**Product**
A hand-driven, upright sausage stuffer for the bench. It presses minced meat out of a container and into casings.

**Who needs it, and why**
Butchers' shops and small kitchens that make sausages in batches. They refill many times a day, often with one person at work, and wash up every evening.

**Goals and targets**
- Takes at least 4 litres of meat in one filling.
- Presses firm meat at 0.2 MPa with no more than 120 N on the hand.
- From empty to open for the next filling within 10 s.
- Nobody lifts the filled container, and it stays open for filling without being held.
- No air is pressed into the casing.
- Everything that meat touches comes off without tools, for washing by hand.

**Fits with**
- Casings that are gathered on a tube of 38 mm outside diameter. Smaller tubes will follow on the same connection.
- The meat's way out is nowhere narrower than 28 mm with that tube fitted.
- Benches that may be drilled for M6 bolts, or clamped to.

**Limits**
- Stored, with loose parts taken off: 360 x 360 x 650 mm.
- In use, nothing rises more than 1 m above the bench.
- Mass: 13 kg or less.

**Abuse and surroundings**
- A strong user pushes with 200 N while the outlet is blocked. Nothing may break.
- Wet, salty and greasy; wiped and rinsed daily.
- Materials that touch meat comply with EU Regulation 1935/2004.

**Making it**
- 2,000 a year.
- The maker is a sheet-metal shop for catering equipment. This volume doesn't pay for press tools for large sheet parts.
- One person assembles it at a bench with hand tools.

---

**How wide, how tall**

The bore settles the force and the height together. At 150 mm its area is 17,670 mm², so 0.2 MPa is 3.5 kN of thrust. The shell is 280 mm high and its wall is straight for 271 mm. With the sealing lip just inside, about 4.7 litres lie under the piston.

A 120 mm bore would need less thrust, but 148 mm more depth for the same filling. Container and piston rod both grow by that much, and the raised rod would stand 1.17 m above the bench. A 180 mm bore is lower, but raises the thrust to 5.1 kN and the hand force by 44%. I keep 150 mm.

**One hand, two jobs**

Stuffing wants force and refilling wants speed. A screw with a 10 mm lead gives the force, but needs 30 turns for the 301 mm stroke. A rack and pinion is quicker: 13 teeth of module 2 move it 82 mm a turn, so the stroke takes 3.7 turns. Driven directly by a 190 mm crank, though, stuffing takes 3,530 N x 13 mm / 190 mm = 242 N before losses.

So I add a second shaft, with 13 teeth of module 1.5 driving 43 on the first. The ratio is 3.3. I estimate 74% efficiency through both meshes and the plain bushes, which gives 99 N on the hand. This shaft alone would need 12 turns to clear the container, too slow for 10 s. Both shafts therefore end in the same 11 mm square, and the crank slides from one to the other.

The 200 N push sets the strength. It gives 200 x 190 x 3.31 x 0.74 / 13 = 7.2 kN, or 0.41 MPa in the meat. Nothing limits it, so the whole load path has to bear it. Lower losses would raise it, to 9.7 kN with none at all, so the measured efficiency must set the test load.

Pinions and gear are case-hardened 16MnCr5. The rack is a 28 mm round bar of C45 with its teeth cut in a milled flat, where they are 17 mm wide at the tips. On that width the fast pinion's teeth see roughly 640 MPa (7,200 / (17 x 2 x 0.33)), far too much for soft steel. The mesh also stops the round bar from turning. Two plastic bushes, above and below the pinion, take the 2.6 kN that parts the teeth.

**Where the thrust goes**

I could run the shafts in the side sheets, but their alignment would then depend on two bent parts 184 mm apart. Instead one aluminium casting, the gear seat, holds all six bushes, and both shaft bores are machined in one set-up. It is gravity die cast, which asks for draft, one parting plane and machining stock in the bores.

Thrust runs through piston, meat, floor, shell and two brackets to a pin on each upright, then up the uprights and back through the seat's M8 bolts. The base carries only the weight and the crank's couple.

Each lower pin takes 3.6 kN, 5.5 mm inside the upright. A flat 2 mm sheet 140 mm wide would bend at up to 250 MPa, beyond soft 304, so the uprights have 21 mm flanges. A 3 mm plate is spot welded round each lower pin.

The floor is 4 mm thick. As a freely supported disc it sees 1.24 x 0.41 x 75² / 4² = 179 MPa; at 3 mm it would see 318. The welded edge helps and the outlet hole hurts, so this needs a test.

**Opening it for meat**

A lift-out container means carrying it full. Swinging the drive aside puts a hinge and a latch in a 7.2 kN path. I tilt the container back on its lower pins instead, since those have to be there anyway. The piston rises 21 mm above the rim. The front of the rim climbs 13 mm as it swings, so 8 mm remains.

Slotted upper brackets stop the container upright on two more pins and hold it down when the piston is pulled back. At 60 degrees the lower brackets lie on lugs. I estimate that the worst refill, with meat only in the outlet and casing on the tube, balances at 55 degrees, so it should stay back. The slots of the lower brackets open downward, and the tilted container draws off its pins for washing.

A raised piston is out of the bore, so the seal no longer holds it. Rack and piston pull with about 0.3 N m on the fast shaft, and a crank left level on it adds about 0.4. Two disc springs load that shaft endways with about 550 N, which gives about 1 N m of drag. The friction in that is an estimate, so the hold has to be tried with greasy faces.

**Meat, air and washing**

The piston is cast aluminium and turned. It spins by hand on to an M10 stud in the rack. Only its silicone lip ring touches the bore, with the lip toward the meat so that pressure spreads it. A sprung valve in the piston lets air out until meat pushes it shut, and it opens on the return to break the vacuum. A thumb screw frees it for washing.

A cast stainless elbow of 49 mm bore is welded into the floor. A three-lobed nut, turned by hand, clamps the nozzle's flange on its face. The lower rack bush's flange covers the hole round the rack, so drips from the gears can't fall into the open container. The teeth do come down behind the piston, so their grease is food grade.

**Making 2,000 a year**

Base, uprights, gear cover and brackets are 304, laser cut and bent on the brake, with bend reliefs and clearance holes. The shell is rolled from 1.5 mm sheet and seam welded, and its rim is flared and rolled; drawing it would need a press tool. Elbow, nut and crank are investment cast. The gasket is compression moulded and the PP grip injection moulded, both in simple tools. Screws, bushes, disc springs, washers, the gear's cross pin and the bench clamps are bought.

**Putting it together**

Each pinion is smaller than the housing bore of its outer bush, so both shafts enter from the right.

1. Weld the rails under the base, bolt on the left upright and hang the container on its pins.
2. Build the drive on the bench: inner bushes, rack, springs and gear in the seat, then the fast shaft, its cross pin and bush, then the slow shaft, covers and piston.
3. Lower the drive into the container and bolt it to the left upright.
4. Slide the right upright over the shafts. Tighten the seat's bolts last, with the piston at the bottom of the bore to line up the rack.
5. Add nozzle, nut and crank.

**Check against the brief**

- 4 litres: missed with soft mixes, to be tested with firm ones. There is room for about 4.7 with the piston entered, but at 60 degrees a soft mix would run out beyond about 2.5, so the meat has to stay where it is packed. Soft mixes thus miss the target, and the tilt for filling must shrink to about 25 degrees, which keeps in 177 cm² x (27.1 - 7.5 x tan 25°) cm = 4.2 litres; access past the gear cover has to be tried. Washing still needs the 60 degrees, or container and piston block each other's way off.
- 120 N at 0.2 MPa: 99 N calculated; the efficiency is to be tested.
- Open within 10 s: to be tested. I expect about 8 s: 4 for the turns, the rest for moving the crank and tilting.
- No lifting when full: met. Staying back unheld: missed. At 60 degrees there is no latch and only 5 degrees in hand, so a knock on the nozzle may swing the container shut on a hand. At the 25 degrees that 4 litres need, it even falls shut by itself when empty. A self-closing catch must hold it there both ways, and let go for washing. Its place and strength have to be worked out once the smaller tilt has been tried.
- No air in the casing: to be tested.
- Washing without tools: met; container, piston, valve, nut and nozzle all come off by hand.
- 38 mm tube: met. Smaller tubes are still to be drawn.
- 28 mm passage: met, 36 mm in the nozzle.
- Bench fixing: met, four 6.6 mm holes in the rails, or the two clamps.
- Stored size: met, 320 x 320 x 571 mm.
- Height in use: met, 872 mm with the rack raised.
- 13 kg: missed, at 14.4 kg without the clamps. The 2 mm base, 1.5 mm shell and 4 mm floor are there for the hard push, and I keep them. The buyer has to say whether that will do, plus what the catch and the pawl add.
- 200 N on a blocked outlet: to be tested. I expect no break, but the metal may yield locally on the rack's teeth, at the floor seam and round the lower pins. Where it takes a lasting set, the rack needs a harder steel, or the sheet more thickness, before release.
- Food contact: to be tested, above all the bare aluminium piston with salt meat.
- Wet and salt: not shown. Shafts, gear, rack, cross pin and disc springs are plated or oiled steel, and the crank rubs on the shafts' nickel. A salt spray test must show that they last, or they have to become stainless.
- One person with hand tools: to be tried, above all pressing in the bushes and closing the disc springs.

Two weak spots remain for the user. Loose on the bench, the machine tips at about 141 N x 0.16 m / 0.67 m = 34 N on the grip, so it has to be bolted or clamped for stuffing. Two stainless screw clamps come with it, for benches that aren't drilled. They open 80 mm, enough for the 25 mm base and a bench 55 mm thick. They grip the deck above the rails' upright legs, on the crank's side, one at the front and one at the rear, as each turn of the crank tips the machine both ways. And there is no ratchet: compressed meat may turn a released crank back. A pawl must hold the drive under pressure and swing out for the return, but only while the crank carries the load, or the crank flies back after all. That takes some of the 2 s in hand. How the load can lock the pawl in has still to be worked out. The model below lacks the clamps, the pawl and the catch at the smaller filling tilt, and it can't be released without them.

design.py (build123d, millimetres) builds the pieces and their assembly, and ends with product, the parts list, where each made piece names the folder of its shop programs. Its other words: bodies: what moves as one, the first standing still; joins: how the copies of a body hold; joints: a tree, each at 0 in the pose drawn; after: joints that move first; holds_by: the pair that keeps a setting, or hand, or load; stops: copies that meet at the end of a range; couples: gears, screws, belts and cables; springs: their two ends; order: each copy with the way it comes from, and how far; show: about six seconds of the product at work; comes_out: pulls right out; yearly: how many are made in a year; spec: the ratings, loads, sizes and flows of such a product. Part 1 of 2:

FILE: design.py
"""Vertical two-speed sausage stuffer, 5 litres."""
from math import acos, atan2, cos, degrees, hypot, pi, radians, sin, sqrt, tan

from build123d import *


# Base
BASE_T, BASE_R = 2, 2  # sheet, inside bend radius
BASE_W, BASE_D, BASE_H = 320, 320, 25
DECK_Y, SKIRT_ANGLE = 115, 32  # where the skirts begin, and their slope
RAIL_Y, RAIL_T = 110, 1  # the upright leg of a base rail, and its sheet
FOOT_BOLT_X, FOOT_BOLT_Y = 118, 51
BENCH_BOLT_X, BENCH_BOLT_Y, M6_CLEAR = 135, 122, 6.6  # holes in the rails for bolting to a bench

# Uprights
UPRIGHT_T, UPRIGHT_R = 2, 2
UPRIGHT_X, UPRIGHT_Y, TOP_Z = 92, 70, 565  # inner face, half depth, top edge
FLANGE_W, FLANGE_CORNER = 21, 4
FOOT_W, FOOT_Y, RELIEF_H = 43, 64, 6
PIVOT_Z, CATCH_Z = 136, 367  # lower and upper cylinder pins
PIN_HEAD_D, PIN_HEAD_H = 16, 10  # ISO 4762 M10
WASHER_D, WASHER_HOLE, WASHER_T = 20, 10.5, 2  # ISO 7089 M10
REST_T, REST_R, REST_W, REST_L, REST_H = 3, 3, 28, 46, 14  # the plate under a lower pin, and the place and height of its lug
SEAT_BOLT_Z = (462, 549)
M4_CLEAR, M8_CLOSE, M8_CLEAR, M10_CLEAR, SHAFT_CLEAR = 4.5, 8.4, 9, 11, 15

# Covers
COVER_T, COVER_R, COVER_Z = 1, 1, 448
COVER_FLANGE, COVER_LIP = 20, 7  # side flanges and bottom lips
COVER_SCREW_Y, SIDE_SCREW_Z, UNDER_SCREW_X = 58, (461, 552), 72
EAR_W, COVER_RELIEF, CLINCH_HOLE = 28, 1, 5.4
RACK_HOLE = 38
LOWER_RACK_HOLE = 31  # the flange of the lower rack bush lies on its rim and keeps drips in

# Gears, 20 degree involute
PRESSURE_ANGLE, SHIFT, BACKLASH = 20, 0.3, 0.1
RACK_M, GEAR_M, PINION_TEETH, GEAR_TEETH = 2, 1.5, 13, 43
RACK_D = 28
RACK_L, RACK_PLAY, RACK_GAPS = 425, 0.1, 53
RACK_FLAT = 11  # from the axis; it makes the teeth 17 wide at their tips
PITCH_LINE = RACK_FLAT - RACK_M
RATIO = GEAR_TEETH / PINION_TEETH
FEED = radians(RACK_M * PINION_TEETH / 2)  # rack travel for one degree of the fast shaft
FAST_Y, FAST_Z = PITCH_LINE + RACK_M * (PINION_TEETH / 2 + SHIFT), 516
SHAFT_DROP = sqrt((GEAR_M * (PINION_TEETH + GEAR_TEETH) / 2) ** 2 - FAST_Y ** 2)
SLOW_Z = FAST_Z - SHAFT_DROP

# Shafts and bushes; lengths are measured from the rack's axis
SHAFT_PLAY, END_PLAY, ROOT_R = 0.06, 0.5, 0.8
FAST_TIP_D, FAST_NECK_D, FAST_JOURNAL_D, FAST_BORE = 16, 22, 25, 32  # each pinion goes in through the seat's bore for its journal's bush
FAST_TIP, FAST_THRUST, FAST_TEETH = -38, -16, (-14, 13)
SLOW_TIP_D, SLOW_NECK_D, SLOW_JOURNAL_D, SLOW_BORE = 12, 16, 18, 24
SLOW_TIP, SLOW_THRUST, SLOW_TEETH, SLOW_COLLAR_D = 20, 38, (41, 57), 22
FAST_BUSH_L, SLOW_BUSH_L = 20, 18  # ISO 2795
FAST_TIP_BUSH_L, SLOW_TIP_BUSH_L, TIP_BUSH_T, TIP_FLANGE_W = 17, 12, 1, 4  # ISO 3547
GUIDE_BORE, RACK_BUSH_L, RACK_FLANGE_D, RACK_FLANGE_T = FAST_BORE, 20, 39, 2
GEAR_X, GEAR_W, GEAR_HUB_D, GEAR_L = 42, 14, 44, 28.5
GEAR_PIN_X, GEAR_PIN_D, GEAR_PIN_L = 63, 5, 40
DRIVE_D, SQUARE, SQUARE_X, SHAFT_END = 14, 11, 98, 131
DISC_D, DISC_HOLE, DISC_T, DISC_FREE, DISC_FITTED = 31.5, 16.3, 0.8, 1.85, 1.4  # DIN 2093 C, two in series
SHIM_D, SHIM_T = 22, 1  # DIN 988
FAST_TIP_BORE, SLOW_TIP_BORE = FAST_TIP_D + 2 * TIP_BUSH_T, SLOW_TIP_D + 2 * TIP_BUSH_T
FAST_COLLAR, SLOW_COLLAR = UPRIGHT_X - FAST_BUSH_L, UPRIGHT_X - SLOW_BUSH_L - END_PLAY  # these faces run on the bushes' ends
FAST_FACE, SLOW_FACE = FAST_THRUST - 2 * DISC_FITTED - SHIM_T - TIP_BUSH_T, SLOW_THRUST - END_PLAY - TIP_BUSH_T  # under the tip bushes' flanges
SHOULDER_X = UPRIGHT_X - 2 * END_PLAY

# Gear seat; heights are measured from the fast shaft
SEAT_DRAFT, SEAT_STOCK, SEAT_FILLET = 2, 3, 3
SEAT_TOP, SEAT_BOTTOM, WINDOW_TOP, WINDOW_BOTTOM = 45, -65, 29, -46.5
SEAT_FRONT, SEAT_BACK, POST_FRONT, GEAR_ROOM = 15, 8, 18, 2.5  # the window is higher at the gears
GUIDE_D, GUIDE_L, BOSS_WALL, HAUNCH = 50, 21, 7, 5
FAST_SPOT_D, SLOW_SPOT_D, FACE_STOCK = 26, 21, 2
SEAT_TAP, SEAT_DRILL, SEAT_SINK = 16.5, 20, 10  # M8
POST_X = FAST_COLLAR
GUIDE_TOP, GUIDE_BOTTOM = TOP_Z - COVER_T - RACK_FLANGE_T - FAST_Z, COVER_Z + RACK_FLANGE_T - FAST_Z

# Cylinder
BORE, SHELL_T, PLATE_T = 150, 1.5, 4
BOTTOM_Z, RIM_Z = 114, 398
FLARE_R, BEAD_R, BEAD_ANGLE = 8.5, 1.75, 200  # the rolled rim, on the sheet's middle
FLOOR_Z, SHELL_R = BOTTOM_Z + PLATE_T, BORE / 2 + SHELL_T
BRACKET_T, BRACKET_R, BRACKET_W, BRACKET_PLAY = 2, 2, 38, 1.5
LOWER_BRACKET, UPPER_BRACKET = (BOTTOM_Z - PIVOT_Z, 54), (-18, 18)  # from the pin
PIVOT_SLOT, CATCH_SLOT, SLOT_LEAD = 16.4, 19, 2
BRACKET_X = UPRIGHT_X - REST_T - BRACKET_PLAY
CATCH_NOTCH_X = UPRIGHT_X - WASHER_T - PIN_HEAD_H - BRACKET_PLAY
TILT = 60  # past centre even at a refill, when only elbow and nozzle hold meat
REST_DROP = TILT - degrees(acos(BRACKET_W / 2 / hypot(REST_L, REST_W / 2)) - atan2(REST_W / 2, REST_L))  # the rests slope to the rear, and the lower brackets lie on their lugs

# Outlet
OUTLET_Z, ELBOW_Y, ELBOW_L = 79, -10, 100  # the axes of the elbow's legs, and the reach of its sealing face
ELBOW_D, ELBOW_BORE, ELBOW_R = 56, 49, 34
OUTLET_Y = ELBOW_Y - ELBOW_L
OUTLET_THREAD, OUTLET_PITCH, OUTLET_THREAD_L = 60, 2, 15  # M60 x 2
NUT_D, NUT_L, NUT_WALL, NUT_HOLE = 66, 24, 4, 50
NUT_RELIEF_D, NUT_RELIEF_W = 60.6, 5
LOBE_R, LOBE_TIP, LOBE_ROOT, LOBE_T, LOBE_BLEND = 51, 11, 33, 9, 16
NOZZLE_D, NOZZLE_T, NOZZLE_L = 38, 1, 188
CONE_D, CONE_H, CONE_FLANGE_D, CONE_R = (43, 46), 10, 57, 2.5  # on the sheet's middle

# Piston, gasket and air valve
PISTON_D, PISTON_H, PISTON_WEB, PISTON_NOSE_D = 147, 22, 8, 146  # only the gasket touches the bore
PISTON_RIM_D, PISTON_HUB_D, PISTON_HUB_H, PISTON_DRAFT = 122, 38, 28, 5
GROOVE_D, GROOVE_Z, GROOVE_W = 133, 6, 11
LIP_D, LIP_T, HEEL_T, GASKET_BORE = 151.8, 2, 4, 132  # free sizes: the bore bends the lip in by 0.9 and squeezes the heel by 0.5
PISTON_Z = FLOOR_Z + 106
RACK_Z = PISTON_Z + PISTON_HUB_H
STUD_L, STUD_PITCH, STUD_TAP, STUD_DRILL = 30, 1.5, 18, 22  # M10, half in the rack and half in the piston
VALVE_X, VALVE_BOSS_D, VALVE_BOSS_H = 42, 30, 17
VALVE_HEAD_D, VALVE_HEAD_T, VALVE_STEM_D = 20, 3, 6
VALVE_SEAL_T, VALVE_LIFT, VALVE_SQUEEZE = 1.5, 2, 0.2
VALVE_RECESS_D, VALVE_POCKET_D, VALVE_POCKET_H, VALVE_GUIDE_D = 24, 15, 12, 6.3
VALVE_TAP, VALVE_DRILL, VALVE_SINK = 9.5, 12.5, 5
VENTS, VENT_D, VENT_R = 6, 3, 5.7
SPRING_D, SPRING_WIRE, SPRING_FREE = 8, 0.5, 12
SPRING_Z = VALVE_HEAD_T + VALVE_SEAL_T
SPRING_L, VALVE_SEAT_Z = VALVE_POCKET_H - SPRING_Z, SPRING_Z + VALVE_LIFT

# Crank
HUB_D, HUB_L, HUB_X = 22, 32, 110
SOCKET, SOCKET_L, PILOT_D, PILOT_L = 11.2, SHAFT_END - HUB_X, 11.5, 25
ARM_W = 10
CRANK_R = 190
ARM_DEPTHS = (19.5, 13)  # at the hub and at the eye
ARM_ROOT, ARM_KNEE, ARM_SHIN = (12, 0), (52, -45), (24, -102)
KNEE_R, SHIN_R = 18, 150
EYE_D, EYE_L = 20, 17
GRIP_L, GRIP_D, GRIP_END_D, GRIP_RECESS = 80, 19.5, 29, 19
GRIP_BORE, GRIP_DRAFT, GRIP_PLAY = 12.3, 0.6, 0.4
SPINDLE_D, SPINDLE_L = 12, 60  # ISO 7379

UP = (Align.CENTER, Align.CENTER, Align.MIN)
DOWN = (Align.CENTER, Align.CENTER, Align.MAX)


def bent(points, thickness, radius):
    """The section of a bent sheet, from the corners of its middle line and the inside radius."""
    with BuildSketch() as section:
        with BuildLine():
            FilletPolyline(*points, radius=radius + thickness / 2)
        trace(line_width=thickness)
    return section.sketch


def turned(outline, roots=()):
    """A round body about z, from the (diameter, z) corners of its outside. roots: the inside corners that are rounded."""
    with BuildPart() as body:
        with BuildSketch(Plane.XZ) as section:
            Polygon((0, outline[0][1]), *[(d / 2, z) for d, z in outline], (0, outline[-1][1]), align=None)
            for d, z in roots:
                fillet(section.vertices().sort_by_distance((d / 2, z))[0], ROOT_R)
        revolve(axis=Axis.Z)
    return body.part


def tip_d(module, teeth, shift):
    return module * (teeth + 2 + 2 * shift)


def tooth_gaps(module, teeth, shift):
    """The gaps of an involute wheel that has a tooth on +x."""
    alpha, pitch = radians(PRESSURE_ANGLE), module * teeth / 2
    base, root, tip = pitch * cos(alpha), pitch + module * (shift - 1.25), pitch + module * (shift + 1.1)
    half_gap = (module * (pi / 2 - 2 * shift * tan(alpha)) + BACKLASH) / (2 * pitch)

    def flank(r):
        roll = acos(min(base / r, 1))
        angle = half_gap + tan(roll) - roll - tan(alpha) + alpha
        return r * cos(angle), r * sin(angle)

    start = max(base, root + 0.3 * module)
    with BuildSketch(mode=Mode.PRIVATE) as gap:
        with BuildLine():
            side = Spline(*[flank(start + (tip - start) * (k / 5) ** 1.5) for k in range(6)])
            Polyline((root, 0), (root, (side @ 0).Y - 0.2 * module), side @ 0)
            Line(side @ 1, (tip, 0))
            mirror(about=Plane.XZ)
        make_face()
    with BuildSketch() as gaps:
        with PolarLocations(0, teeth, start_angle=180 / teeth):
            add(gap.sketch)
    return gaps.sketch


def base_line():
    deck, lip = BASE_H - BASE_T / 2, RAIL_T + BASE_T / 2
    rear = [(DECK_Y, deck), (DECK_Y + (deck - lip) / tan(radians(SKIRT_ANGLE)), lip), (BASE_D / 2, lip)]
    return [(-y, z) for y, z in reversed(rear)] + rear


def make_base():
    with BuildPart() as base:
        with BuildSketch(Plane.YZ):
            add(bent(base_line(), BASE_T, BASE_R))
        extrude(amount=BASE_W / 2, both=True)
        with Locations((0, 0, BASE_H)), GridLocations(2 * FOOT_BOLT_X, 2 * FOOT_BOLT_Y, 2, 2):
            Hole(M8_CLEAR / 2)
    return base.part


def rail_line():
    return [(RAIL_Y, BASE_H - BASE_T), (RAIL_Y, RAIL_T / 2), (BASE_D / 2, RAIL_T / 2)]


def make_base_rail():
    with BuildPart() as rail:
        with BuildSketch(Plane.YZ):
            add(bent(rail_line(), RAIL_T, BASE_R))
        extrude(amount=BASE_W / 2, both=True)
        with Locations((0, BENCH_BOLT_Y, RAIL_T)), GridLocations(2 * BENCH_BOLT_X, 0, 2, 1):
            Hole(M6_CLEAR / 2)
    return rail.part


def upright_holes(shafts):
    """(y, z, diameter) of the holes in an upright's web."""
    holes = [(0, z, M10_CLEAR) for z in (PIVOT_Z, CATCH_Z)] + [(0, z, M8_CLOSE) for z in SEAT_BOLT_Z]
    holes += [(y, z, M4_CLEAR) for y in (-COVER_SCREW_Y, COVER_SCREW_Y) for z in SIDE_SCREW_Z]
    if shafts:
        holes += [(FAST_Y, FAST_Z, SHAFT_CLEAR), (0, SLOW_Z, SHAFT_CLEAR)]
    return [(y, z - BASE_H, d) for y, z, d in holes]


def make_upright(shafts):
    """The origin is under the middle of the inner face."""
    mid, corner = UPRIGHT_T / 2, UPRIGHT_T + UPRIGHT_R
    side, web = UPRIGHT_Y - mid, UPRIGHT_Y - corner
    with BuildPart() as upright:
        with BuildSketch():
            add(bent([(FLANGE_W, -side), (mid, -side), (mid, side), (FLANGE_W, side)], UPRIGHT_T, UPRIGHT_R))
        extrude(amount=TOP_Z - BASE_H)
        fillet(upright.edges().filter_by(Axis.Y).group_by(Axis.X)[-1].group_by(Axis.Z)[-1], FLANGE_CORNER)
        with BuildSketch(Plane.YZ):  # room and reliefs for the foot's bend
            Rectangle(2 * web, 2 * corner)
            with GridLocations(web + FOOT_Y, 0, 2, 1):
                SlotOverall(2 * RELIEF_H, web - FOOT_Y, rotation=90)
        extrude(amount=UPRIGHT_T, mode=Mode.SUBTRACT)
        with BuildSketch(Plane.XZ):
            add(bent([(mid, RELIEF_H), (mid, mid), (FOOT_W, mid)], UPRIGHT_T, UPRIGHT_R))
        extrude(amount=FOOT_Y, both=True)
        fillet(upright.edges().filter_by(Axis.Z).group_by(Axis.X)[-1], UPRIGHT_T)
        with Locations((FOOT_BOLT_X - UPRIGHT_X, 0, UPRIGHT_T)), GridLocations(0, 2 * FOOT_BOLT_Y, 1, 2):
            Hole(M8_CLEAR / 2, UPRIGHT_T)
        with BuildSketch(Plane.YZ):
            for y, z, d in upright_holes(shafts):
                with Locations((y, z)):
                    Circle(d / 2)
        extrude(amount=UPRIGHT_T, mode=Mode.SUBTRACT)
    return upright.part


def make_left_upright():
    return make_upright(shafts=False)


def make_right_upright():
    return make_upright(shafts=True)


def rest_line():
    return [(0, REST_T / 2), (REST_L + REST_T / 2, REST_T / 2), (REST_L + REST_T / 2, REST_H)]


def make_tilt_rest():
    """It stiffens the upright round a lower pin, and its lug stops the tilted cylinder. The origin is on the pin.."""
    with BuildPart() as rest:
        with BuildSketch(Plane.XZ):
            add(bent(rest_line(), REST_T, REST_R))
        extrude(amount=REST_W / 2, both=True)
        Cylinder(REST_W / 2, REST_T, align=UP)
        Hole(M10_CLEAR / 2)
    return rest.part


def make_gear_cover():
    """The origin is in the middle of the open underside."""
    mid, corner, height = COVER_T / 2, COVER_T + COVER_R, TOP_Z - COVER_Z
    panel, side, edge = UPRIGHT_X - corner, UPRIGHT_Y - mid, UPRIGHT_Y - COVER_FLANGE
    with BuildPart() as cover:
        with BuildSketch(Plane.YZ):  # front, top and back
            add(bent([(-side, corner), (-side, height - mid), (side, height - mid), (side, corner)], COVER_T, COVER_R))
        extrude(amount=panel, both=True)
        with Locations((0, 0, height)):
            Box(2 * UPRIGHT_X, 2 * (UPRIGHT_Y - corner - COVER_RELIEF), COVER_T, align=DOWN)
            Hole(RACK_HOLE / 2)
        with BuildSketch(Plane.XY.offset(corner + COVER_RELIEF)):  # side flanges
            x = UPRIGHT_X - mid
            add(bent([(-x, edge), (-x, side), (x, side), (x, edge)], COVER_T, COVER_R))
            mirror(about=Plane.XZ)
        extrude(amount=height - 2 * (corner + COVER_RELIEF))
        with BuildSketch(Plane.YZ):  # bottom lips
            add(bent([(side, 2 * corner), (side, mid), (edge, mid)], COVER_T, COVER_R))
            mirror(about=Plane.YZ)
        extrude(amount=panel - COVER_RELIEF, both=True)
        with BuildSketch():  # the lips are cut back to pass the large gear
            RectangleRounded(2 * (panel - EAR_W), 2 * (UPRIGHT_Y - COVER_LIP), corner)
            with GridLocations(2 * UNDER_SCREW_X, 2 * COVER_SCREW_Y, 2, 2):
                Circle(CLINCH_HOLE / 2)
        extrude(amount=COVER_T, mode=Mode.SUBTRACT)
        with BuildSketch(Plane.YZ):
            with Locations(*[(0, z - COVER_Z) for z in SIDE_SCREW_Z]), GridLocations(2 * COVER_SCREW_Y, 0, 2, 1):
                Circle(CLINCH_HOLE / 2)
        extrude(amount=UPRIGHT_X, both=True, mode=Mode.SUBTRACT)
    return cover.part


def make_lower_cover():
    with BuildPart() as cover:
        with BuildSketch():
            RectangleRounded(2 * (UPRIGHT_X - COVER_T), 2 * (UPRIGHT_Y - COVER_T - COVER_R), 3)
            Circle(LOWER_RACK_HOLE / 2, mode=Mode.SUBTRACT)
            with GridLocations(2 * UNDER_SCREW_X, 2 * COVER_SCREW_Y, 2, 2):
                Circle(M4_CLEAR / 2, mode=Mode.SUBTRACT)
        extrude(amount=COVER_T)
    return cover.part


def seat_boss(x0, x1, z0, z1, front, back, about=Axis.X, rounds=(2, 2)):
    """A boss of the gear seat, drafted both ways from the parting plane y = 0, its far edges rounded."""
    with BuildPart() as boss:
        with BuildSketch(Plane.XZ) as outline:
            with Locations((x0, z0)):
                Rectangle(x1 - x0, z1 - z0, align=Align.MIN)
        extrude(outline.sketch, front, taper=SEAT_DRAFT)
        extrude(outline.sketch, back, dir=(0, 1, 0), taper=SEAT_DRAFT)
        for end, radius in zip((0, -1), rounds):
            fillet(boss.edges().filter_by(about).group_by(Axis.Y)[end], radius)
    return boss.part


def seat_casting():
    """The gear seat as it leaves the die, less its cored holes.."""
    end, guide = UPRIGHT_X + SEAT_STOCK, GUIDE_D / 2
    fast, tip, slow, slow_tip = (bore / 2 + BOSS_WALL for bore in (FAST_BORE, FAST_TIP_BORE, SLOW_BORE, SLOW_TIP_BORE))
    lug, rung, stub_x = UPRIGHT_X - SEAT_DRILL - 6, (FAST_TIP, FAST_FACE + FACE_STOCK), SLOW_FACE + FACE_STOCK
    low, high, stub = SEAT_BOTTOM + GUIDE_L, SEAT_TOP - GUIDE_L, slow_tip - SHAFT_DROP
    over, under = WINDOW_TOP + GEAR_ROOM, WINDOW_BOTTOM - GEAR_ROOM
    with BuildPart() as casting:
        with BuildSketch(Plane.XZ) as frame:  # two arms with bolt lugs, a rung and a post
            with Locations((-end, SEAT_BOTTOM)):
                Rectangle(2 * end, SEAT_TOP - SEAT_BOTTOM, align=Align.MIN)
            Polygon((-end, low), (-lug, low), (rung[0], low + HAUNCH), (rung[0], high - HAUNCH), (-lug, high), (-end, high), align=None, mode=Mode.SUBTRACT)
            Polygon((rung[1], low), (SLOW_TIP, low), (SLOW_TIP, stub), (stub_x, stub), (stub_x, under), (POST_X + 1, under),
                    (POST_X + 1, high - 8), (lug - 6, over), (stub_x, over), (guide + 2, high), (rung[1], high), align=None, mode=Mode.SUBTRACT)
            fillet([v for v in frame.vertices() if abs(v.X) < end and abs(v.Y - stub) > 0.1], SEAT_FILLET)
        extrude(frame.sketch, SEAT_FRONT, taper=SEAT_DRAFT)
        extrude(frame.sketch, SEAT_BACK, dir=(0, 1, 0), taper=SEAT_DRAFT)
        for span in ((GUIDE_BOTTOM - FACE_STOCK, low), (high, GUIDE_TOP + FACE_STOCK)):  # rack guides
            add(seat_boss(-guide, guide, *span, guide, guide, Axis.Z, (guide - 3, guide - 3)))
        add(seat_boss(*rung, -tip, tip, SEAT_BACK, FAST_Y + tip, rounds=(2, tip - 2)))  # bearings of the shafts' tips
        add(seat_boss(SLOW_TIP, stub_x, WINDOW_BOTTOM - BOSS_WALL, stub, SEAT_BACK, slow_tip, rounds=(2, 4)))
        add(seat_boss(POST_X, end, -SHAFT_DROP - slow, slow - SHAFT_DROP, POST_FRONT, slow, rounds=(3, 9)))  # and of their journals
        add(seat_boss(POST_X, end, -fast, fast, SEAT_BACK, FAST_Y + fast, rounds=(2, fast - 2)))
    return casting.part

def make_gear_seat():
    """The origin is on the rack's axis, level with the fast shaft.."""
    right, left = Plane.YZ.offset(UPRIGHT_X), Plane.YZ.offset(-UPRIGHT_X).rotated((0, 0, 180))
    shafts = [((FAST_Y, 0), FAST_BORE, FAST_SPOT_D, FAST_FACE, FAST_TIP_BORE, FAST_TIP),
              ((0, -SHAFT_DROP), SLOW_BORE, SLOW_SPOT_D, SLOW_FACE, SLOW_TIP_BORE, SLOW_TIP)]
    with BuildPart() as seat:
        add(seat_casting())
        for face in (right, left, Plane.XY.offset(GUIDE_TOP), Plane.XY.offset(GUIDE_BOTTOM).reverse()):
            split(bisect_by=face, keep=Keep.BOTTOM)
        Hole(GUIDE_BORE / 2)
        for axis, bore, spot, face, tip_bore, tip in shafts:
            with Locations(right), Locations(axis):
                Hole(bore / 2, UPRIGHT_X - POST_X + 1)
                CounterBoreHole(tip_bore / 2, spot / 2, UPRIGHT_X - face, UPRIGHT_X - tip + 1)
            with Locations(Plane.YZ.offset(face)), Locations(axis):
                CounterSinkHole(tip_bore / 2, tip_bore / 2 + TIP_BUSH_T, 2, 118)
        with Locations(right, left), Locations(*[(0, z - FAST_Z) for z in SEAT_BOLT_Z]):
            CounterBoreHole(6.8 / 2, 8 / 2, SEAT_TAP, SEAT_DRILL)  # M8
            CounterSinkHole(8 / 2, SEAT_SINK / 2, 2, 90)  # room for the bolt's run-out
    return seat.part

def drive_end(collar_d, collar, journal):
    """The outline of a shaft from the collar behind its bush to its end."""
    relief = [(journal - 1, collar), (journal - 1, collar + 1.5), (journal, collar + 2.5)]
    return [(collar_d, collar - 0.5), (collar_d - 1, collar), *relief, (journal, SHOULDER_X - 0.5), (journal - 1, SHOULDER_X),
            (DRIVE_D, SHOULDER_X), (DRIVE_D, SHAFT_END - 2), (DRIVE_D - 4, SHAFT_END)]


def pinion_end(tip, tip_dia, shoulder, neck, teeth, outer):
    """The outline of a shaft from its inner tip to the neck in which the hob runs out.."""
    relief = [(tip_dia, shoulder - 2.5), (tip_dia - 1, shoulder - 1.5), (tip_dia - 1, shoulder)]
    return [(tip_dia - 2, tip), (tip_dia, tip + 1), *relief, (neck, shoulder), (neck, teeth[0]),
            (outer - 1, teeth[0]), (outer, teeth[0] + 0.5), (outer, teeth[1]), (neck, teeth[1] + (outer - neck) / 2)]


def fast_outline(stock=0):
    """stock: what is left on the fitting diameters for grinding."""
    tip, collar, journal = (d - SHAFT_PLAY + stock for d in (FAST_TIP_D, FAST_BORE, FAST_JOURNAL_D))
    return [*pinion_end(FAST_TIP, tip, FAST_THRUST, FAST_NECK_D, FAST_TEETH, tip_d(RACK_M, PINION_TEETH, SHIFT)),
            (FAST_NECK_D, GEAR_X - (collar - FAST_NECK_D) / 2), (collar, GEAR_X), *drive_end(collar, FAST_COLLAR, journal)]


def slow_outline(stock=0):
    tip, journal = (d - SHAFT_PLAY + stock for d in (SLOW_TIP_D, SLOW_JOURNAL_D))
    return [*pinion_end(SLOW_TIP, tip, SLOW_THRUST, SLOW_NECK_D, SLOW_TEETH, tip_d(GEAR_M, PINION_TEETH, SHIFT)),
            (SLOW_NECK_D, POST_X - (SLOW_COLLAR_D - SLOW_NECK_D) / 2), (SLOW_COLLAR_D, POST_X), *drive_end(SLOW_COLLAR_D, SLOW_COLLAR, journal)]


def shaft(outline, module, teeth):
    with BuildPart() as body:
        add(turned(outline, roots=[outline[4], outline[6], outline[-8], outline[-3]]))
        with BuildSketch(Plane.XY.offset(teeth[0])):
            add(tooth_gaps(module, PINION_TEETH, SHIFT))
        extrude(amount=teeth[1] - teeth[0] + 2.5 * module, mode=Mode.SUBTRACT)
        with BuildSketch(Plane.XY.offset(SQUARE_X)):
            Circle(DRIVE_D)
            Rectangle(SQUARE, SQUARE, mode=Mode.SUBTRACT)
        extrude(amount=SHAFT_END - SQUARE_X, mode=Mode.SUBTRACT)
    return body.part


def make_fast_shaft():
    with BuildPart() as fast:
        add(shaft(fast_outline(), RACK_M, FAST_TEETH))
        with Locations(Plane.YZ), Locations((0, GEAR_PIN_X)):
            Hole(GEAR_PIN_D / 2)
    return fast.part


def make_slow_shaft():
    return shaft(slow_outline(), GEAR_M, SLOW_TEETH)


def gear_outline():
    outer = tip_d(GEAR_M, GEAR_TEETH, -SHIFT)
    return [(outer - 1, 0), (outer, 0.5), (outer, GEAR_W - 0.5), (outer - 1, GEAR_W), (GEAR_HUB_D, GEAR_W),
            (GEAR_HUB_D, GEAR_L - 1), (GEAR_HUB_D - 2, GEAR_L)]


def make_large_gear():
    with BuildPart() as gear:
        add(turned(gear_outline(), roots=[(GEAR_HUB_D, GEAR_W)]))
        Hole(FAST_BORE / 2)
        with BuildSketch():
            add(tooth_gaps(GEAR_M, GEAR_TEETH, -SHIFT))
        extrude(amount=GEAR_W, mode=Mode.SUBTRACT)
        with Locations(Plane.YZ), Locations((0, GEAR_PIN_X - GEAR_X)):
            Hole(GEAR_PIN_D / 2)
    return gear.part


RACK_PITCH = pi * RACK_M
FIRST_GAP = FAST_Z - RACK_Z - 33 * RACK_PITCH  # a gap lies level with the fast shaft
FLAT_Z, FLAT_L = FIRST_GAP - RACK_PITCH, (RACK_GAPS + 1) * RACK_PITCH


def make_rack():
    slope, half_gap = tan(radians(PRESSURE_ANGLE)), RACK_PITCH / 4 + BACKLASH / 2
    flank = [(PITCH_LINE + h, half_gap + h * slope) for h in (-1.25 * RACK_M, 1.25 * RACK_M)]
    with BuildPart() as rack:
        Cylinder((RACK_D - RACK_PLAY) / 2, RACK_L, align=UP)
        chamfer(rack.edges().sort_by(Axis.Z)[0], 1)
        fillet(rack.edges().sort_by(Axis.Z)[-1], 2)
        with Locations(Plane.XY.reverse()):
            CounterBoreHole(8.5 / 2, 10 / 2, STUD_TAP, STUD_DRILL)  # M10
        with Locations((0, RACK_FLAT, FLAT_Z)):
            Box(RACK_D, RACK_D, FLAT_L, align=(Align.CENTER, Align.MIN, Align.MIN), mode=Mode.SUBTRACT)
        with BuildSketch(Plane.YZ):  # teeth
            with Locations(*[(0, FIRST_GAP + k * RACK_PITCH) for k in range(RACK_GAPS)]):
                Polygon(*[(y, -z) for y, z in flank], *reversed(flank), align=None)
        extrude(amount=RACK_D, both=True, mode=Mode.SUBTRACT)
    return rack.part


def piston_dish():
    """The hollow that is cast into the piston's back.."""
    with BuildPart() as dish:
        with BuildSketch(Plane.XY.offset(PISTON_WEB)):
            Circle(PISTON_RIM_D / 2)
            Circle(PISTON_HUB_D / 2 + 1, mode=Mode.SUBTRACT)
        extrude(amount=PISTON_H, taper=-PISTON_DRAFT)
        with Locations((VALVE_X, 0, PISTON_WEB)):
            Cone(VALVE_BOSS_D / 2, VALVE_BOSS_D / 2 - 1, VALVE_BOSS_H - PISTON_WEB, align=UP, mode=Mode.SUBTRACT)
        fillet(dish.edges().group_by(Axis.Z)[0], 1.8)
    return dish.part


def make_piston():
    """It spins on to the rack's stud by hand."""
    with BuildPart() as piston:
        add(turned([(PISTON_NOSE_D - 2, 0), (PISTON_NOSE_D, 1), (PISTON_NOSE_D, GROOVE_Z), (GROOVE_D, GROOVE_Z),
                    (GROOVE_D, GROOVE_Z + GROOVE_W), (PISTON_D, GROOVE_Z + GROOVE_W), (PISTON_D, PISTON_H - 1), (PISTON_D - 2, PISTON_H)]))
        Cylinder(PISTON_HUB_D / 2 + 2, PISTON_HUB_H, align=UP)
        add(piston_dish(), mode=Mode.SUBTRACT)
        with Locations((0, 0, PISTON_HUB_H)):
            CounterBoreHole(8.5 / 2, 10 / 2, STUD_TAP, STUD_DRILL)  # M10
        with Locations((VALVE_X, 0)):
            Cylinder(VALVE_RECESS_D / 2, VALVE_SEAT_Z, align=UP, mode=Mode.SUBTRACT)
            Cylinder(VALVE_POCKET_D / 2, VALVE_POCKET_H, align=UP, mode=Mode.SUBTRACT)
            Hole(VALVE_GUIDE_D / 2)
            with PolarLocations(VENT_R, VENTS):
                Hole(VENT_D / 2)
    return piston.part


def make_gasket():
    """A lip ring, open toward the meat.."""
    root, heel, lip, top = GASKET_BORE / 2, BORE / 2, LIP_D / 2, GROOVE_W
    with BuildPart() as gasket:
        with BuildSketch(Plane.XZ):
            Polygon((root, 0), (root + HEEL_T - 1, 0), (root + HEEL_T, top - HEEL_T), (heel - LIP_T - 1.5, top - HEEL_T),
                    (lip - LIP_T, 1), (lip, 1), (lip, 2), (heel, top), (root, top), align=None)
        revolve(axis=Axis.Z)
    return gasket.part


def valve_outline():
    return [(VALVE_HEAD_D - 2, 0), (VALVE_HEAD_D, 1), (VALVE_HEAD_D, VALVE_HEAD_T), (VALVE_STEM_D, VALVE_HEAD_T), (VALVE_STEM_D, VALVE_BOSS_H)]


def make_valve_pin():
    with BuildPart() as pin:
        add(turned(valve_outline()))
        with Locations((0, 0, VALVE_BOSS_H)):
            CounterBoreHole(3.3 / 2, 4 / 2, VALVE_TAP, VALVE_DRILL)  # M4
            CounterSinkHole(4 / 2, VALVE_SINK / 2, 1, 90)  # lets the thumb screw's collar seat
    return pin.part


def tube(outer, inner, length):
    with BuildPart() as body:
        with BuildSketch():
            Circle(outer / 2)
            Circle(inner / 2, mode=Mode.SUBTRACT)
        extrude(amount=length)
    return body.part


def make_valve_spring():
    return tube(SPRING_D, SPRING_D - 2 * SPRING_WIRE, SPRING_L)


def make_cylinder():
    """A shell whose rim is flared and rolled. Its seam is welded and polished flush, at the rear. The origin is on the floor."""
    mid, top = (BORE + SHELL_T) / 2, RIM_Z - FLOOR_Z - FLARE_R - SHELL_T / 2
    with BuildPart() as cylinder:
        with BuildSketch(Plane.XZ):
            with BuildLine():
                wall = Line((mid, 0), (mid, top))
                flare = JernArc(wall @ 1, wall % 1, FLARE_R, -90)
                JernArc(flare @ 1, flare % 1, BEAD_R, -BEAD_ANGLE)
            trace(line_width=SHELL_T)
        revolve(axis=Axis.Z)
    return cylinder.part


def make_floor_plate():
    """The shell stands on it, and the elbow comes up through it."""
    with BuildPart() as plate:
        Cylinder(SHELL_R, PLATE_T, align=UP)
        with Locations((0, ELBOW_Y)):
            Hole(ELBOW_D / 2)
    return plate.part


def bracket_line():
    x, y = BRACKET_X - BRACKET_T / 2, (BRACKET_W - BRACKET_T) / 2
    foot = sqrt(SHELL_R ** 2 - (y - BRACKET_T / 2) ** 2)
    return [(foot, -y), (x, -y), (x, y), (foot, y)]


def bracket(low, high):
    """A channel that stands on the shell. The origin is on the cylinder's axis, level with the pin."""
    with BuildPart() as channel:
        with BuildSketch(Plane.XY.offset(low)):
            add(bent(bracket_line(), BRACKET_T, BRACKET_R))
        extrude(amount=high - low)
    return channel.part


def pivot_slot():
    """The lower bracket's slot, about the pin: it opens downward, with a lead-in.."""
    half, mouth = PIVOT_SLOT / 2, LOWER_BRACKET[0]
    with BuildSketch() as slot:
        with Locations((0, PIN_HEAD_D / 2 - half)):
            Circle(half)
        Polygon((-half, PIN_HEAD_D / 2 - half), (-half, mouth + 2 * SLOT_LEAD), (-half - SLOT_LEAD, mouth), (half + SLOT_LEAD, mouth),
                (half, mouth + 2 * SLOT_LEAD), (half, PIN_HEAD_D / 2 - half), align=None)
    return slot.sketch


def make_lower_bracket():
    with BuildPart() as lower:
        add(bracket(*LOWER_BRACKET))
        with BuildSketch(Plane.YZ.offset(BRACKET_X)):
            add(pivot_slot())
        extrude(amount=-BRACKET_T, mode=Mode.SUBTRACT)
    return lower.part


def make_upper_bracket():
    with BuildPart() as upper:
        add(bracket(*UPPER_BRACKET))
        with BuildSketch(Plane.YZ.offset(BRACKET_X)):  # the slot runs out through the front leg; its end is square, so a lift can't cam it back
            with Locations((PIN_HEAD_D / 2 - BRACKET_W / 2, 0)):
                RectangleRounded(BRACKET_W, CATCH_SLOT, BRACKET_T)
        extrude(amount=CATCH_NOTCH_X - BRACKET_X, mode=Mode.SUBTRACT)
    return upper.part


def elbow_pipe(diameter, beyond=0):
    """A round bar along the elbow's axis. The origin is where the two legs' axes cross."""
    with BuildPart() as pipe:
        with BuildLine(Plane.YZ) as path:
            FilletPolyline((0, FLOOR_Z - OUTLET_Z + beyond), (0, 0), (-ELBOW_L - beyond, 0), radius=ELBOW_R)
        with BuildSketch(Plane.XY.offset(FLOOR_Z - OUTLET_Z + beyond)):
            Circle(diameter / 2)
        sweep(path=path.wire())
    return pipe.part


def elbow_passage(beyond=0):
    """Two straight cores that meet in the bend, so that each draws out of its own leg.."""
    with BuildPart() as passage:
        for plane, length in ((Plane.XY, FLOOR_Z - OUTLET_Z), (Plane.XZ, ELBOW_L)):
            with BuildSketch(plane.offset(length + beyond)):
                Circle(ELBOW_BORE / 2)
            extrude(amount=-length - beyond - ELBOW_BORE / 2 + 0.5)
        add(elbow_pipe(ELBOW_BORE + 1, beyond + 1), mode=Mode.INTERSECT)
    return passage.part


def make_elbow():
    face, back = ELBOW_L, ELBOW_L - OUTLET_THREAD_L
    with BuildPart() as elbow:
        add(elbow_pipe(ELBOW_D))
        with Locations(Plane.XZ):  # threaded collar
            add(turned([(ELBOW_D - 2, back - 3), (OUTLET_THREAD, back), (OUTLET_THREAD, face - 1.4), (OUTLET_THREAD - 2.8, face)]))
        add(elbow_passage(), mode=Mode.SUBTRACT)
    return elbow.part


def nut_casting():
    """The lobed nut's outside. The origin is on its back face; z points to the nozzle."""
    with BuildPart() as nut:
        with BuildSketch() as outline:
            Circle(NUT_D / 2)
            with PolarLocations(0, 3, start_angle=-90):
                Polygon((NUT_D / 3, -LOBE_ROOT / 2), (LOBE_R, -LOBE_TIP / 2), (LOBE_R, LOBE_TIP / 2), (NUT_D / 3, LOBE_ROOT / 2), align=None)
            fillet([v for v in outline.vertices() if hypot(v.X, v.Y) < LOBE_R - 1], LOBE_BLEND)
            fillet([v for v in outline.vertices() if hypot(v.X, v.Y) > LOBE_R], 2.5)
        extrude(amount=NUT_L)
        with BuildSketch(Plane.XZ):  # the front falls from the ring to the lobes' tips
            with BuildLine():
                FilletPolyline((0, NUT_L), (NUT_D / 2 - 3, NUT_L), (LOBE_R + 1, LOBE_T), radius=8)
                Polyline((LOBE_R + 1, LOBE_T), (LOBE_R + 1, 0), (0, 0), (0, NUT_L))
            make_face()
        revolve(axis=Axis.Z, mode=Mode.INTERSECT)
    return nut.part


def make_nozzle_nut():
    shoulder = NUT_L - NUT_WALL
    with BuildPart() as nut:
        add(nut_casting())
        add(turned([(OUTLET_THREAD + 1, 0), (OUTLET_THREAD, 0.5), (OUTLET_THREAD, shoulder - NUT_RELIEF_W), (NUT_RELIEF_D, shoulder - NUT_RELIEF_W),
                    (NUT_RELIEF_D, shoulder), (NUT_HOLE + 1, shoulder), (NUT_HOLE, shoulder + 0.5), (NUT_HOLE, NUT_L)]), mode=Mode.SUBTRACT)
    return nut.part


def cone_line():
    low, high = NOZZLE_T / 2, CONE_H - NOZZLE_T / 2
    return [(NOZZLE_D / 2, low), (CONE_D[0] / 2, low), (CONE_D[1] / 2, high), (CONE_FLANGE_D / 2, high)]


def make_nozzle_cone():
    with BuildPart() as cone:
        with BuildSketch(Plane.XZ):
            add(bent(cone_line(), NOZZLE_T, CONE_R - NOZZLE_T / 2))
        revolve(axis=Axis.Z)
    return cone.part


def make_nozzle_tube():
    return tube(NOZZLE_D, NOZZLE_D - 2 * NOZZLE_T, NOZZLE_L)


def crank_casting():
    """The origin is on the shaft's axis, at the hub's mouth."""
    eye = (ARM_SHIN[0], -CRANK_R)
    with BuildPart() as crank:
        with Locations(Plane.YZ):
            Cylinder(HUB_D / 2, HUB_L, align=UP)
        fillet(crank.edges().filter_by(GeomType.CIRCLE), 2)
        with BuildLine(Plane.XZ) as path:
            FilletPolyline(ARM_ROOT, ARM_KNEE, ARM_SHIN, eye, radius=[KNEE_R, SHIN_R])
        for end, depth in enumerate(ARM_DEPTHS):
            with BuildSketch(Plane(path.wire() @ end, x_dir=(0, 1, 0), z_dir=path.wire() % end)):
                Ellipse(depth / 2, ARM_W / 2)
        sweep(path=path.wire(), multisection=True)
        fillet(crank.edges(Select.NEW), 2)
        with Locations(Plane.YZ.offset(eye[0])), Locations((0, -CRANK_R)):
            Cylinder(EYE_D / 2, EYE_L)
        fillet(crank.edges(Select.NEW), 2)
        chamfer(crank.edges().filter_by(GeomType.CIRCLE).filter_by(lambda e: abs(e.radius - EYE_D / 2) < 0.01), 1)
    return crank.part


def make_crank():
    with BuildPart() as crank:
        add(crank_casting())
        with BuildSketch(Plane.YZ):
            Rectangle(SOCKET, SOCKET)
        extrude(amount=SOCKET_L, mode=Mode.SUBTRACT)
        with Locations(Plane.YZ):
            Cylinder(PILOT_D / 2, PILOT_L, align=UP, mode=Mode.SUBTRACT)
            with Locations((0, -CRANK_R)):
                Hole(10 / 2)  # M10
    return crank.part


def make_grip():
    neck, root, end = SPINDLE_L - 2 * GRIP_PLAY, GRIP_D / 2, GRIP_END_D / 2
    with BuildPart() as grip:
        with BuildSketch(Plane.XZ):
            with BuildLine():
                shank = Line((root, 1), (root + 1, GRIP_L / 2))
                TangentArc(shank @ 1, (end - 0.05, GRIP_L - 4), tangent=shank % 1)
                Polyline((root, 1), (root - 1, 0), (GRIP_BORE / 2, 0), (GRIP_BORE / 2 + neck * tan(radians(GRIP_DRAFT)), neck),
                         (GRIP_RECESS / 2, neck), (end - 3, GRIP_L), (end - 1, GRIP_L), (end, GRIP_L - 1), (end - 0.05, GRIP_L - 4))
            make_face()
        revolve(axis=Axis.Z)
    return grip.part


# Standard parts
def hexagon(flats, height):
    with BuildPart() as head:
        with BuildSketch():
            RegularPolygon(flats / 2, 6, major_radius=False)
        extrude(amount=height)
        add(turned([(flats, 0), (1.2 * flats, 0.06 * flats), (1.2 * flats, height - 0.06 * flats), (flats, height)]), mode=Mode.INTERSECT)
    return head.part


def socket_screw(outline, key, depth):
    with BuildPart() as screw:
        add(turned(outline))
        with BuildSketch(Plane.XY.offset(outline[-1][1])):
            RegularPolygon(key / 2, 6, major_radius=False)
        extrude(amount=-depth, mode=Mode.SUBTRACT)
    return screw.part


def make_bolt():  # ISO 4017 M8 x 16
    with BuildPart() as bolt:
        add(hexagon(13, 5.3))
        Cylinder(4, 16, align=DOWN)
    return bolt.part


def make_nut():  # ISO 7040 M8
    with BuildPart() as nut:
        add(hexagon(13, 6.8))
        add(turned([(12.2, 6.8), (12.2, 8.3), (10.4, 9.2)]))
        Hole(4)
    return nut.part


def make_dome_nut():  # DIN 1587 M10
    with BuildPart() as nut:
        Cylinder(7.6, 20, align=UP)
        fillet(nut.edges().sort_by(Axis.Z)[-1], 7.3)
        add(hexagon(16, 8))
        Cylinder(5, 12, align=UP, mode=Mode.SUBTRACT)
    return nut.part


def make_cylinder_pin():  # ISO 4762 M10 x 16
    return socket_screw([(10, -16), (10, 0), (PIN_HEAD_D, 0), (PIN_HEAD_D, PIN_HEAD_H - 1), (PIN_HEAD_D - 2, PIN_HEAD_H)], 8, 5.5)


def make_piston_screw():  # M10 stud
    return turned([(8.8, -STUD_L), (10, 0.6 - STUD_L), (10, -0.6), (8.8, 0)])


def make_thumb_screw():  # DIN 464 M4 x 8
    return turned([(4, -8), (4, 0), (8, 0), (8, 6), (15.2, 6), (16, 6.4), (16, 9.1), (15.2, 9.5)])


def make_grip_spindle():  # ISO 7379 12 x 60
    return socket_screw([(10, -16), (10, -3), (7.9, -3), (7.9, 0), (SPINDLE_D, 0), (SPINDLE_D, SPINDLE_L), (18, SPINDLE_L), (18, SPINDLE_L + 8)], 6, 4.9)


def make_pan_screw():  # ISO 7045 M4 x 6
    with BuildPart() as screw:
        Cylinder(4, 3.1, align=UP)
        fillet(screw.edges().sort_by(Axis.Z)[-1], 1.7)
        Cylinder(2, 6, align=DOWN)
        with Locations((0, 0, 3.1)), PolarLocations(0, 2, angular_range=180):
            Box(4.4, 1, 1.8, align=DOWN, mode=Mode.SUBTRACT)
    return screw.part


def make_clinch_nut():  # M4
    with BuildPart() as nut:
        add(turned([(CLINCH_HOLE, -0.9), (CLINCH_HOLE, 0), (7.9, 0), (7.9, 2)]))
        Hole(2)
    return nut.part

def make_spring_pin(d, length):  # ISO 8752
    with BuildPart() as pin:
        add(turned([(d - 1, -length), (d, 1 - length), (d, -1), (d - 1, 0)]))
        Hole(0.3 * d)
        with Locations((0, -d / 2)):
            Box(0.6, d, length, align=DOWN, mode=Mode.SUBTRACT)
    return pin.part


def make_disc_spring():  # DIN 2093 C 31.5, at its free height
    with BuildPart() as disc:
        with BuildSketch(Plane.XZ):
            Polygon((DISC_D / 2, 0), (DISC_D / 2, -DISC_T), (DISC_HOLE / 2, -DISC_FREE), (DISC_HOLE / 2, DISC_T - DISC_FREE), align=None)
        revolve(axis=Axis.Z)
    return disc.part


def make_bush(bore, outside, length):
    with BuildPart() as bush:
        add(tube(outside, bore, length))
        chamfer(bush.edges().filter_by(GeomType.CIRCLE), 0.6)
    return bush.part


def make_flanged_bush(bore, outside, length, flange_d, flange_t):
    """The flange's underside is at the origin."""
    with BuildPart() as bush:
        add(turned([(outside - 0.4, flange_t - length), (outside, flange_t - length + 0.6), (outside, 0), (flange_d, 0), (flange_d, flange_t)]))
        Hole(bore / 2)
    return bush.part


def make_tip_bush(bore, length):
    return make_flanged_bush(bore, bore + 2 * TIP_BUSH_T, length, bore + 2 * TIP_FLANGE_W, TIP_BUSH_T)


def facing(origin, way):
    return Plane(origin, z_dir=way).location


SIDES = (1, -1)  # right, then left
MESH_ANGLE = degrees(atan2(SHAFT_DROP, FAST_Y))
FAST_AXIS = Plane((0, FAST_Y, FAST_Z), x_dir=(0, -1, 0), z_dir=(1, 0, 0)).location
SLOW_AXIS = Plane((0, 0, SLOW_Z), x_dir=(0, -1, 0), z_dir=(1, 0, 0)).location * Rot(Z=MESH_ANGLE * (1 + RATIO) % (360 / PINION_TEETH))
OUTLET = Plane((0, OUTLET_Y, OUTLET_Z), x_dir=(1, 0, 0), z_dir=(0, -1, 0)).location
EYE = (HUB_X + ARM_SHIN[0] + EYE_L / 2, FAST_Y, FAST_Z - CRANK_R)
FEET = [(side * FOOT_BOLT_X, y) for side in SIDES for y in (-FOOT_BOLT_Y, FOOT_BOLT_Y)]

PINS = [(side, z, under) for side in SIDES for z, under in ((PIVOT_Z, REST_T), (CATCH_Z, WASHER_T))]
SIDE_SCREWS = [(side, y, z) for side in SIDES for y in (-COVER_SCREW_Y, COVER_SCREW_Y) for z in SIDE_SCREW_Z]
UNDER_SCREWS = [(side * UNDER_SCREW_X, y) for side in SIDES for y in (-COVER_SCREW_Y, COVER_SCREW_Y)]
OUTSIDE_X = UPRIGHT_X + UPRIGHT_T

if __name__ == "__main__":
    rail, rest, lower_bracket, upper_bracket = make_base_rail(), make_tilt_rest(), make_lower_bracket(), make_upper_bracket()
    bolt, nut, dome_nut, cylinder_pin = make_bolt(), make_nut(), make_dome_nut(), make_cylinder_pin()
    pan_screw, clinch_nut, washer, disc = make_pan_screw(), make_clinch_nut(), tube(WASHER_D, WASHER_HOLE, WASHER_T), make_disc_spring()
    rack_bush = make_flanged_bush(RACK_D, GUIDE_BORE, RACK_BUSH_L, RACK_FLANGE_D, RACK_FLANGE_T)
    assembly = Compound(children=[
        Location() * make_base(),  # Base-1
        *[Rot(Z=a) * rail for a in (0, 180)],  # Base rail
        Pos(UPRIGHT_X, 0, BASE_H) * make_right_upright(),  # Right upright-1
        Pos(-UPRIGHT_X, 0, BASE_H) * Rot(Z=180) * make_left_upright(),  # Left upright-1
        *[Pos(x, y, BASE_H + UPRIGHT_T) * bolt for x, y in FEET],  # Foot bolt
        *[facing((x, y, BASE_H - BASE_T), (0, 0, -1)) * nut for x, y in FEET],  # Foot nut
        *[Plane((side * UPRIGHT_X, 0, PIVOT_Z), x_dir=(0, 1, 0), z_dir=(-side, 0, 0)).location * Rot(Z=side * REST_DROP) * rest for side in SIDES],  # Tilt rest
        *[facing((side * (UPRIGHT_X - under), 0, z), (-side, 0, 0)) * cylinder_pin for side, z, under in PINS],  # Cylinder pin
        *[facing((side * OUTSIDE_X, 0, z), (side, 0, 0)) * washer for side, z, _ in PINS],  # Pin washer
        *[facing((side * UPRIGHT_X, 0, CATCH_Z), (-side, 0, 0)) * washer for side in SIDES],  # Pin washer
        *[facing((side * (OUTSIDE_X + WASHER_T), 0, z), (side, 0, 0)) * dome_nut for side, z, _ in PINS],  # Dome nut
        Pos(Z=COVER_Z) * make_gear_cover(),  # Gear cover-1
        Pos(Z=COVER_Z - COVER_T) * make_lower_cover(),  # Lower cover-1
        *[facing((side * (UPRIGHT_X - COVER_T), y, z), (-side, 0, 0)) * clinch_nut for side, y, z in SIDE_SCREWS],  # Clinch nut
        *[Pos(x, y, COVER_Z + COVER_T) * clinch_nut for x, y in UNDER_SCREWS],  # Clinch nut
        *[facing((side * OUTSIDE_X, y, z), (side, 0, 0)) * pan_screw for side, y, z in SIDE_SCREWS],  # Cover screw
        *[facing((x, y, COVER_Z - COVER_T), (0, 0, -1)) * pan_screw for x, y in UNDER_SCREWS],  # Cover screw
        Pos(Z=FAST_Z) * make_gear_seat(),  # Gear seat-1
        *[facing((side * OUTSIDE_X, 0, z), (side, 0, 0)) * Rot(Z=30) * bolt for side in SIDES for z in SEAT_BOLT_Z],  # Seat bolt
        FAST_AXIS * make_fast_shaft(),  # Fast shaft-1
        FAST_AXIS * Pos(Z=GEAR_X) * make_large_gear(),  # Large gear-1
        facing((GEAR_PIN_X, FAST_Y + GEAR_PIN_L / 2, FAST_Z), (0, 1, 0)) * make_spring_pin(GEAR_PIN_D, GEAR_PIN_L),  # Gear pin-1
        *[FAST_AXIS * Pos(Z=FAST_THRUST - DISC_FITTED) * Rot(X=a) * disc for a in (0, 180)],  # Disc spring
        FAST_AXIS * Pos(Z=FAST_FACE + TIP_BUSH_T) * tube(SHIM_D, FAST_TIP_D, SHIM_T),  # Thrust washer-1
        FAST_AXIS * Pos(Z=FAST_FACE) * make_tip_bush(FAST_TIP_D, FAST_TIP_BUSH_L),  # Fast tip bush-1
        FAST_AXIS * Pos(Z=UPRIGHT_X - FAST_BUSH_L) * make_bush(FAST_JOURNAL_D, FAST_BORE, FAST_BUSH_L),  # Fast bush-1
        SLOW_AXIS * make_slow_shaft(),  # Slow shaft-1
        SLOW_AXIS * Pos(Z=SLOW_FACE) * make_tip_bush(SLOW_TIP_D, SLOW_TIP_BUSH_L),  # Slow tip bush-1
        SLOW_AXIS * Pos(Z=UPRIGHT_X - SLOW_BUSH_L) * make_bush(SLOW_JOURNAL_D, SLOW_BORE, SLOW_BUSH_L),  # Slow bush-1
        *[facing((0, 0, FAST_Z + z), (0, 0, way)) * rack_bush for z, way in ((GUIDE_TOP, 1), (GUIDE_BOTTOM, -1))],  # Rack bush
        Pos(Z=RACK_Z) * make_rack(),  # Rack-1
        Pos(Z=PISTON_Z) * make_piston(),  # Piston-1
        Pos(Z=RACK_Z + STUD_L / 2) * make_piston_screw(),  # Piston screw-1
        Pos(Z=PISTON_Z + GROOVE_Z) * make_gasket(),  # Gasket-1
        Pos(VALVE_X, 0, PISTON_Z) * make_valve_pin(),  # Valve pin-1
        Pos(VALVE_X, 0, PISTON_Z + VALVE_HEAD_T) * tube(VALVE_HEAD_D, VALVE_STEM_D, VALVE_SEAL_T),  # Valve seal-1
        Pos(VALVE_X, 0, PISTON_Z + SPRING_Z) * make_valve_spring(),  # Valve spring-1
        Pos(VALVE_X, 0, PISTON_Z + VALVE_BOSS_H) * make_thumb_screw(),  # Valve screw-1
        Pos(Z=FLOOR_Z) * make_cylinder(),  # Cylinder-1
        Pos(Z=BOTTOM_Z) * make_floor_plate(),  # Floor plate-1
        *[Pos(Z=PIVOT_Z) * Rot(Z=a) * lower_bracket for a in (0, 180)],  # Lower bracket
        *[Pos(Z=CATCH_Z) * Rot(Y=a) * upper_bracket for a in (0, 180)],  # Upper bracket
        Pos(0, ELBOW_Y, OUTLET_Z) * make_elbow(),  # Elbow-1
        OUTLET * Pos(Z=CONE_H) * Rot(X=180) * make_nozzle_cone(),  # Nozzle cone-1
        OUTLET * Pos(Z=CONE_H - NOZZLE_T) * make_nozzle_tube(),  # Nozzle tube-1
        OUTLET * Pos(Z=NOZZLE_T + NUT_WALL - NUT_L) * make_nozzle_nut(),  # Nozzle nut-1
        Pos(HUB_X, FAST_Y, FAST_Z) * make_crank(),  # Crank-1
        facing(EYE, (1, 0, 0)) * make_grip_spindle(),  # Grip spindle-1
        facing(EYE, (1, 0, 0)) * Pos(Z=GRIP_PLAY) * make_grip(),  # Grip-1
    ])


def copies(name, *numbers):
    return [f"{name}-{n}" for n in numbers]


def made(folder, material="stainless steel 304", finish="stainless steel", **more):
    return {"folder": folder, "material": material, "finish": finish, **more}


def stainless(size):
    return {"bought": size, "material": "stainless steel A2", "finish": "stainless steel"}


def bought(name, material, finish, grams, **more):
    return {"bought": name, "material": material, "finish": finish, "grams": grams, **more}


def thread(male, d, pitch, start, end):
    return {"male": male, "d": d, "pitch": pitch, "from": start, "to": end}


def put(names, way=(0, 0, 1), travel=30):
    return {"put": [names] if isinstance(names, str) else names, "from": way, "travel": travel}


LOWEST, HIGHEST = FLOOR_Z - PISTON_Z, COVER_Z - COVER_T - RACK_Z  # the piston's stroke
RIGHT, LEFT, FRONT, REAR, ABOVE, BELOW = (1, 0, 0), (-1, 0, 0), (0, -1, 0), (0, 1, 0), (0, 0, 1), (0, 0, -1)
THRUST, HARD_PUSH, EFFICIENCY = 3530, 200, 0.74  # 0.2 MPa on the piston takes 99 N at the grip on the slow shaft; the most that an arm gives there
MOST_THRUST = round(HARD_PUSH * CRANK_R * RATIO * EFFICIENCY / degrees(FEED), -2)
MOST_BAR = round(10 * MOST_THRUST / (pi * BORE ** 2 / 4), 1)
VALVE_SHUT = VALVE_LIFT + VALVE_SQUEEZE
ON_SHELL = ["Floor plate-1", *copies("Lower bracket", 1, 2), *copies("Upper bracket", 1, 2)]
INNER_BUSHES = ["Fast tip bush-1", "Slow tip bush-1"]
BRONZE, LINED = "sintered bronze SINT-A50, oil-soaked", "mild steel strip with sintered bronze and PTFE lining"

product = {
    "name": "Vertical two-speed sausage stuffer, 5 litres",
    "yearly": 2000,
    "pieces": {
        # Grades: cast 304 is CF8, and the valve spring is hard-drawn 301
        "Base": made("base"),
        "Base rail": made("base_rail"),
        "Right upright": made("right_upright"),
        "Left upright": made("left_upright"),
        "Tilt rest": made("tilt_rest"),
        "Gear cover": made("gear_cover"),
        "Lower cover": made("lower_cover"),
        "Gear seat": made("gear_seat", "aluminium A356", "aluminium", threads=[
            thread(False, 8, 1.25, (side * UPRIGHT_X, 0, z - FAST_Z), (side * (UPRIGHT_X - SEAT_TAP), 0, z - FAST_Z)) for side in SIDES for z in SEAT_BOLT_Z]),
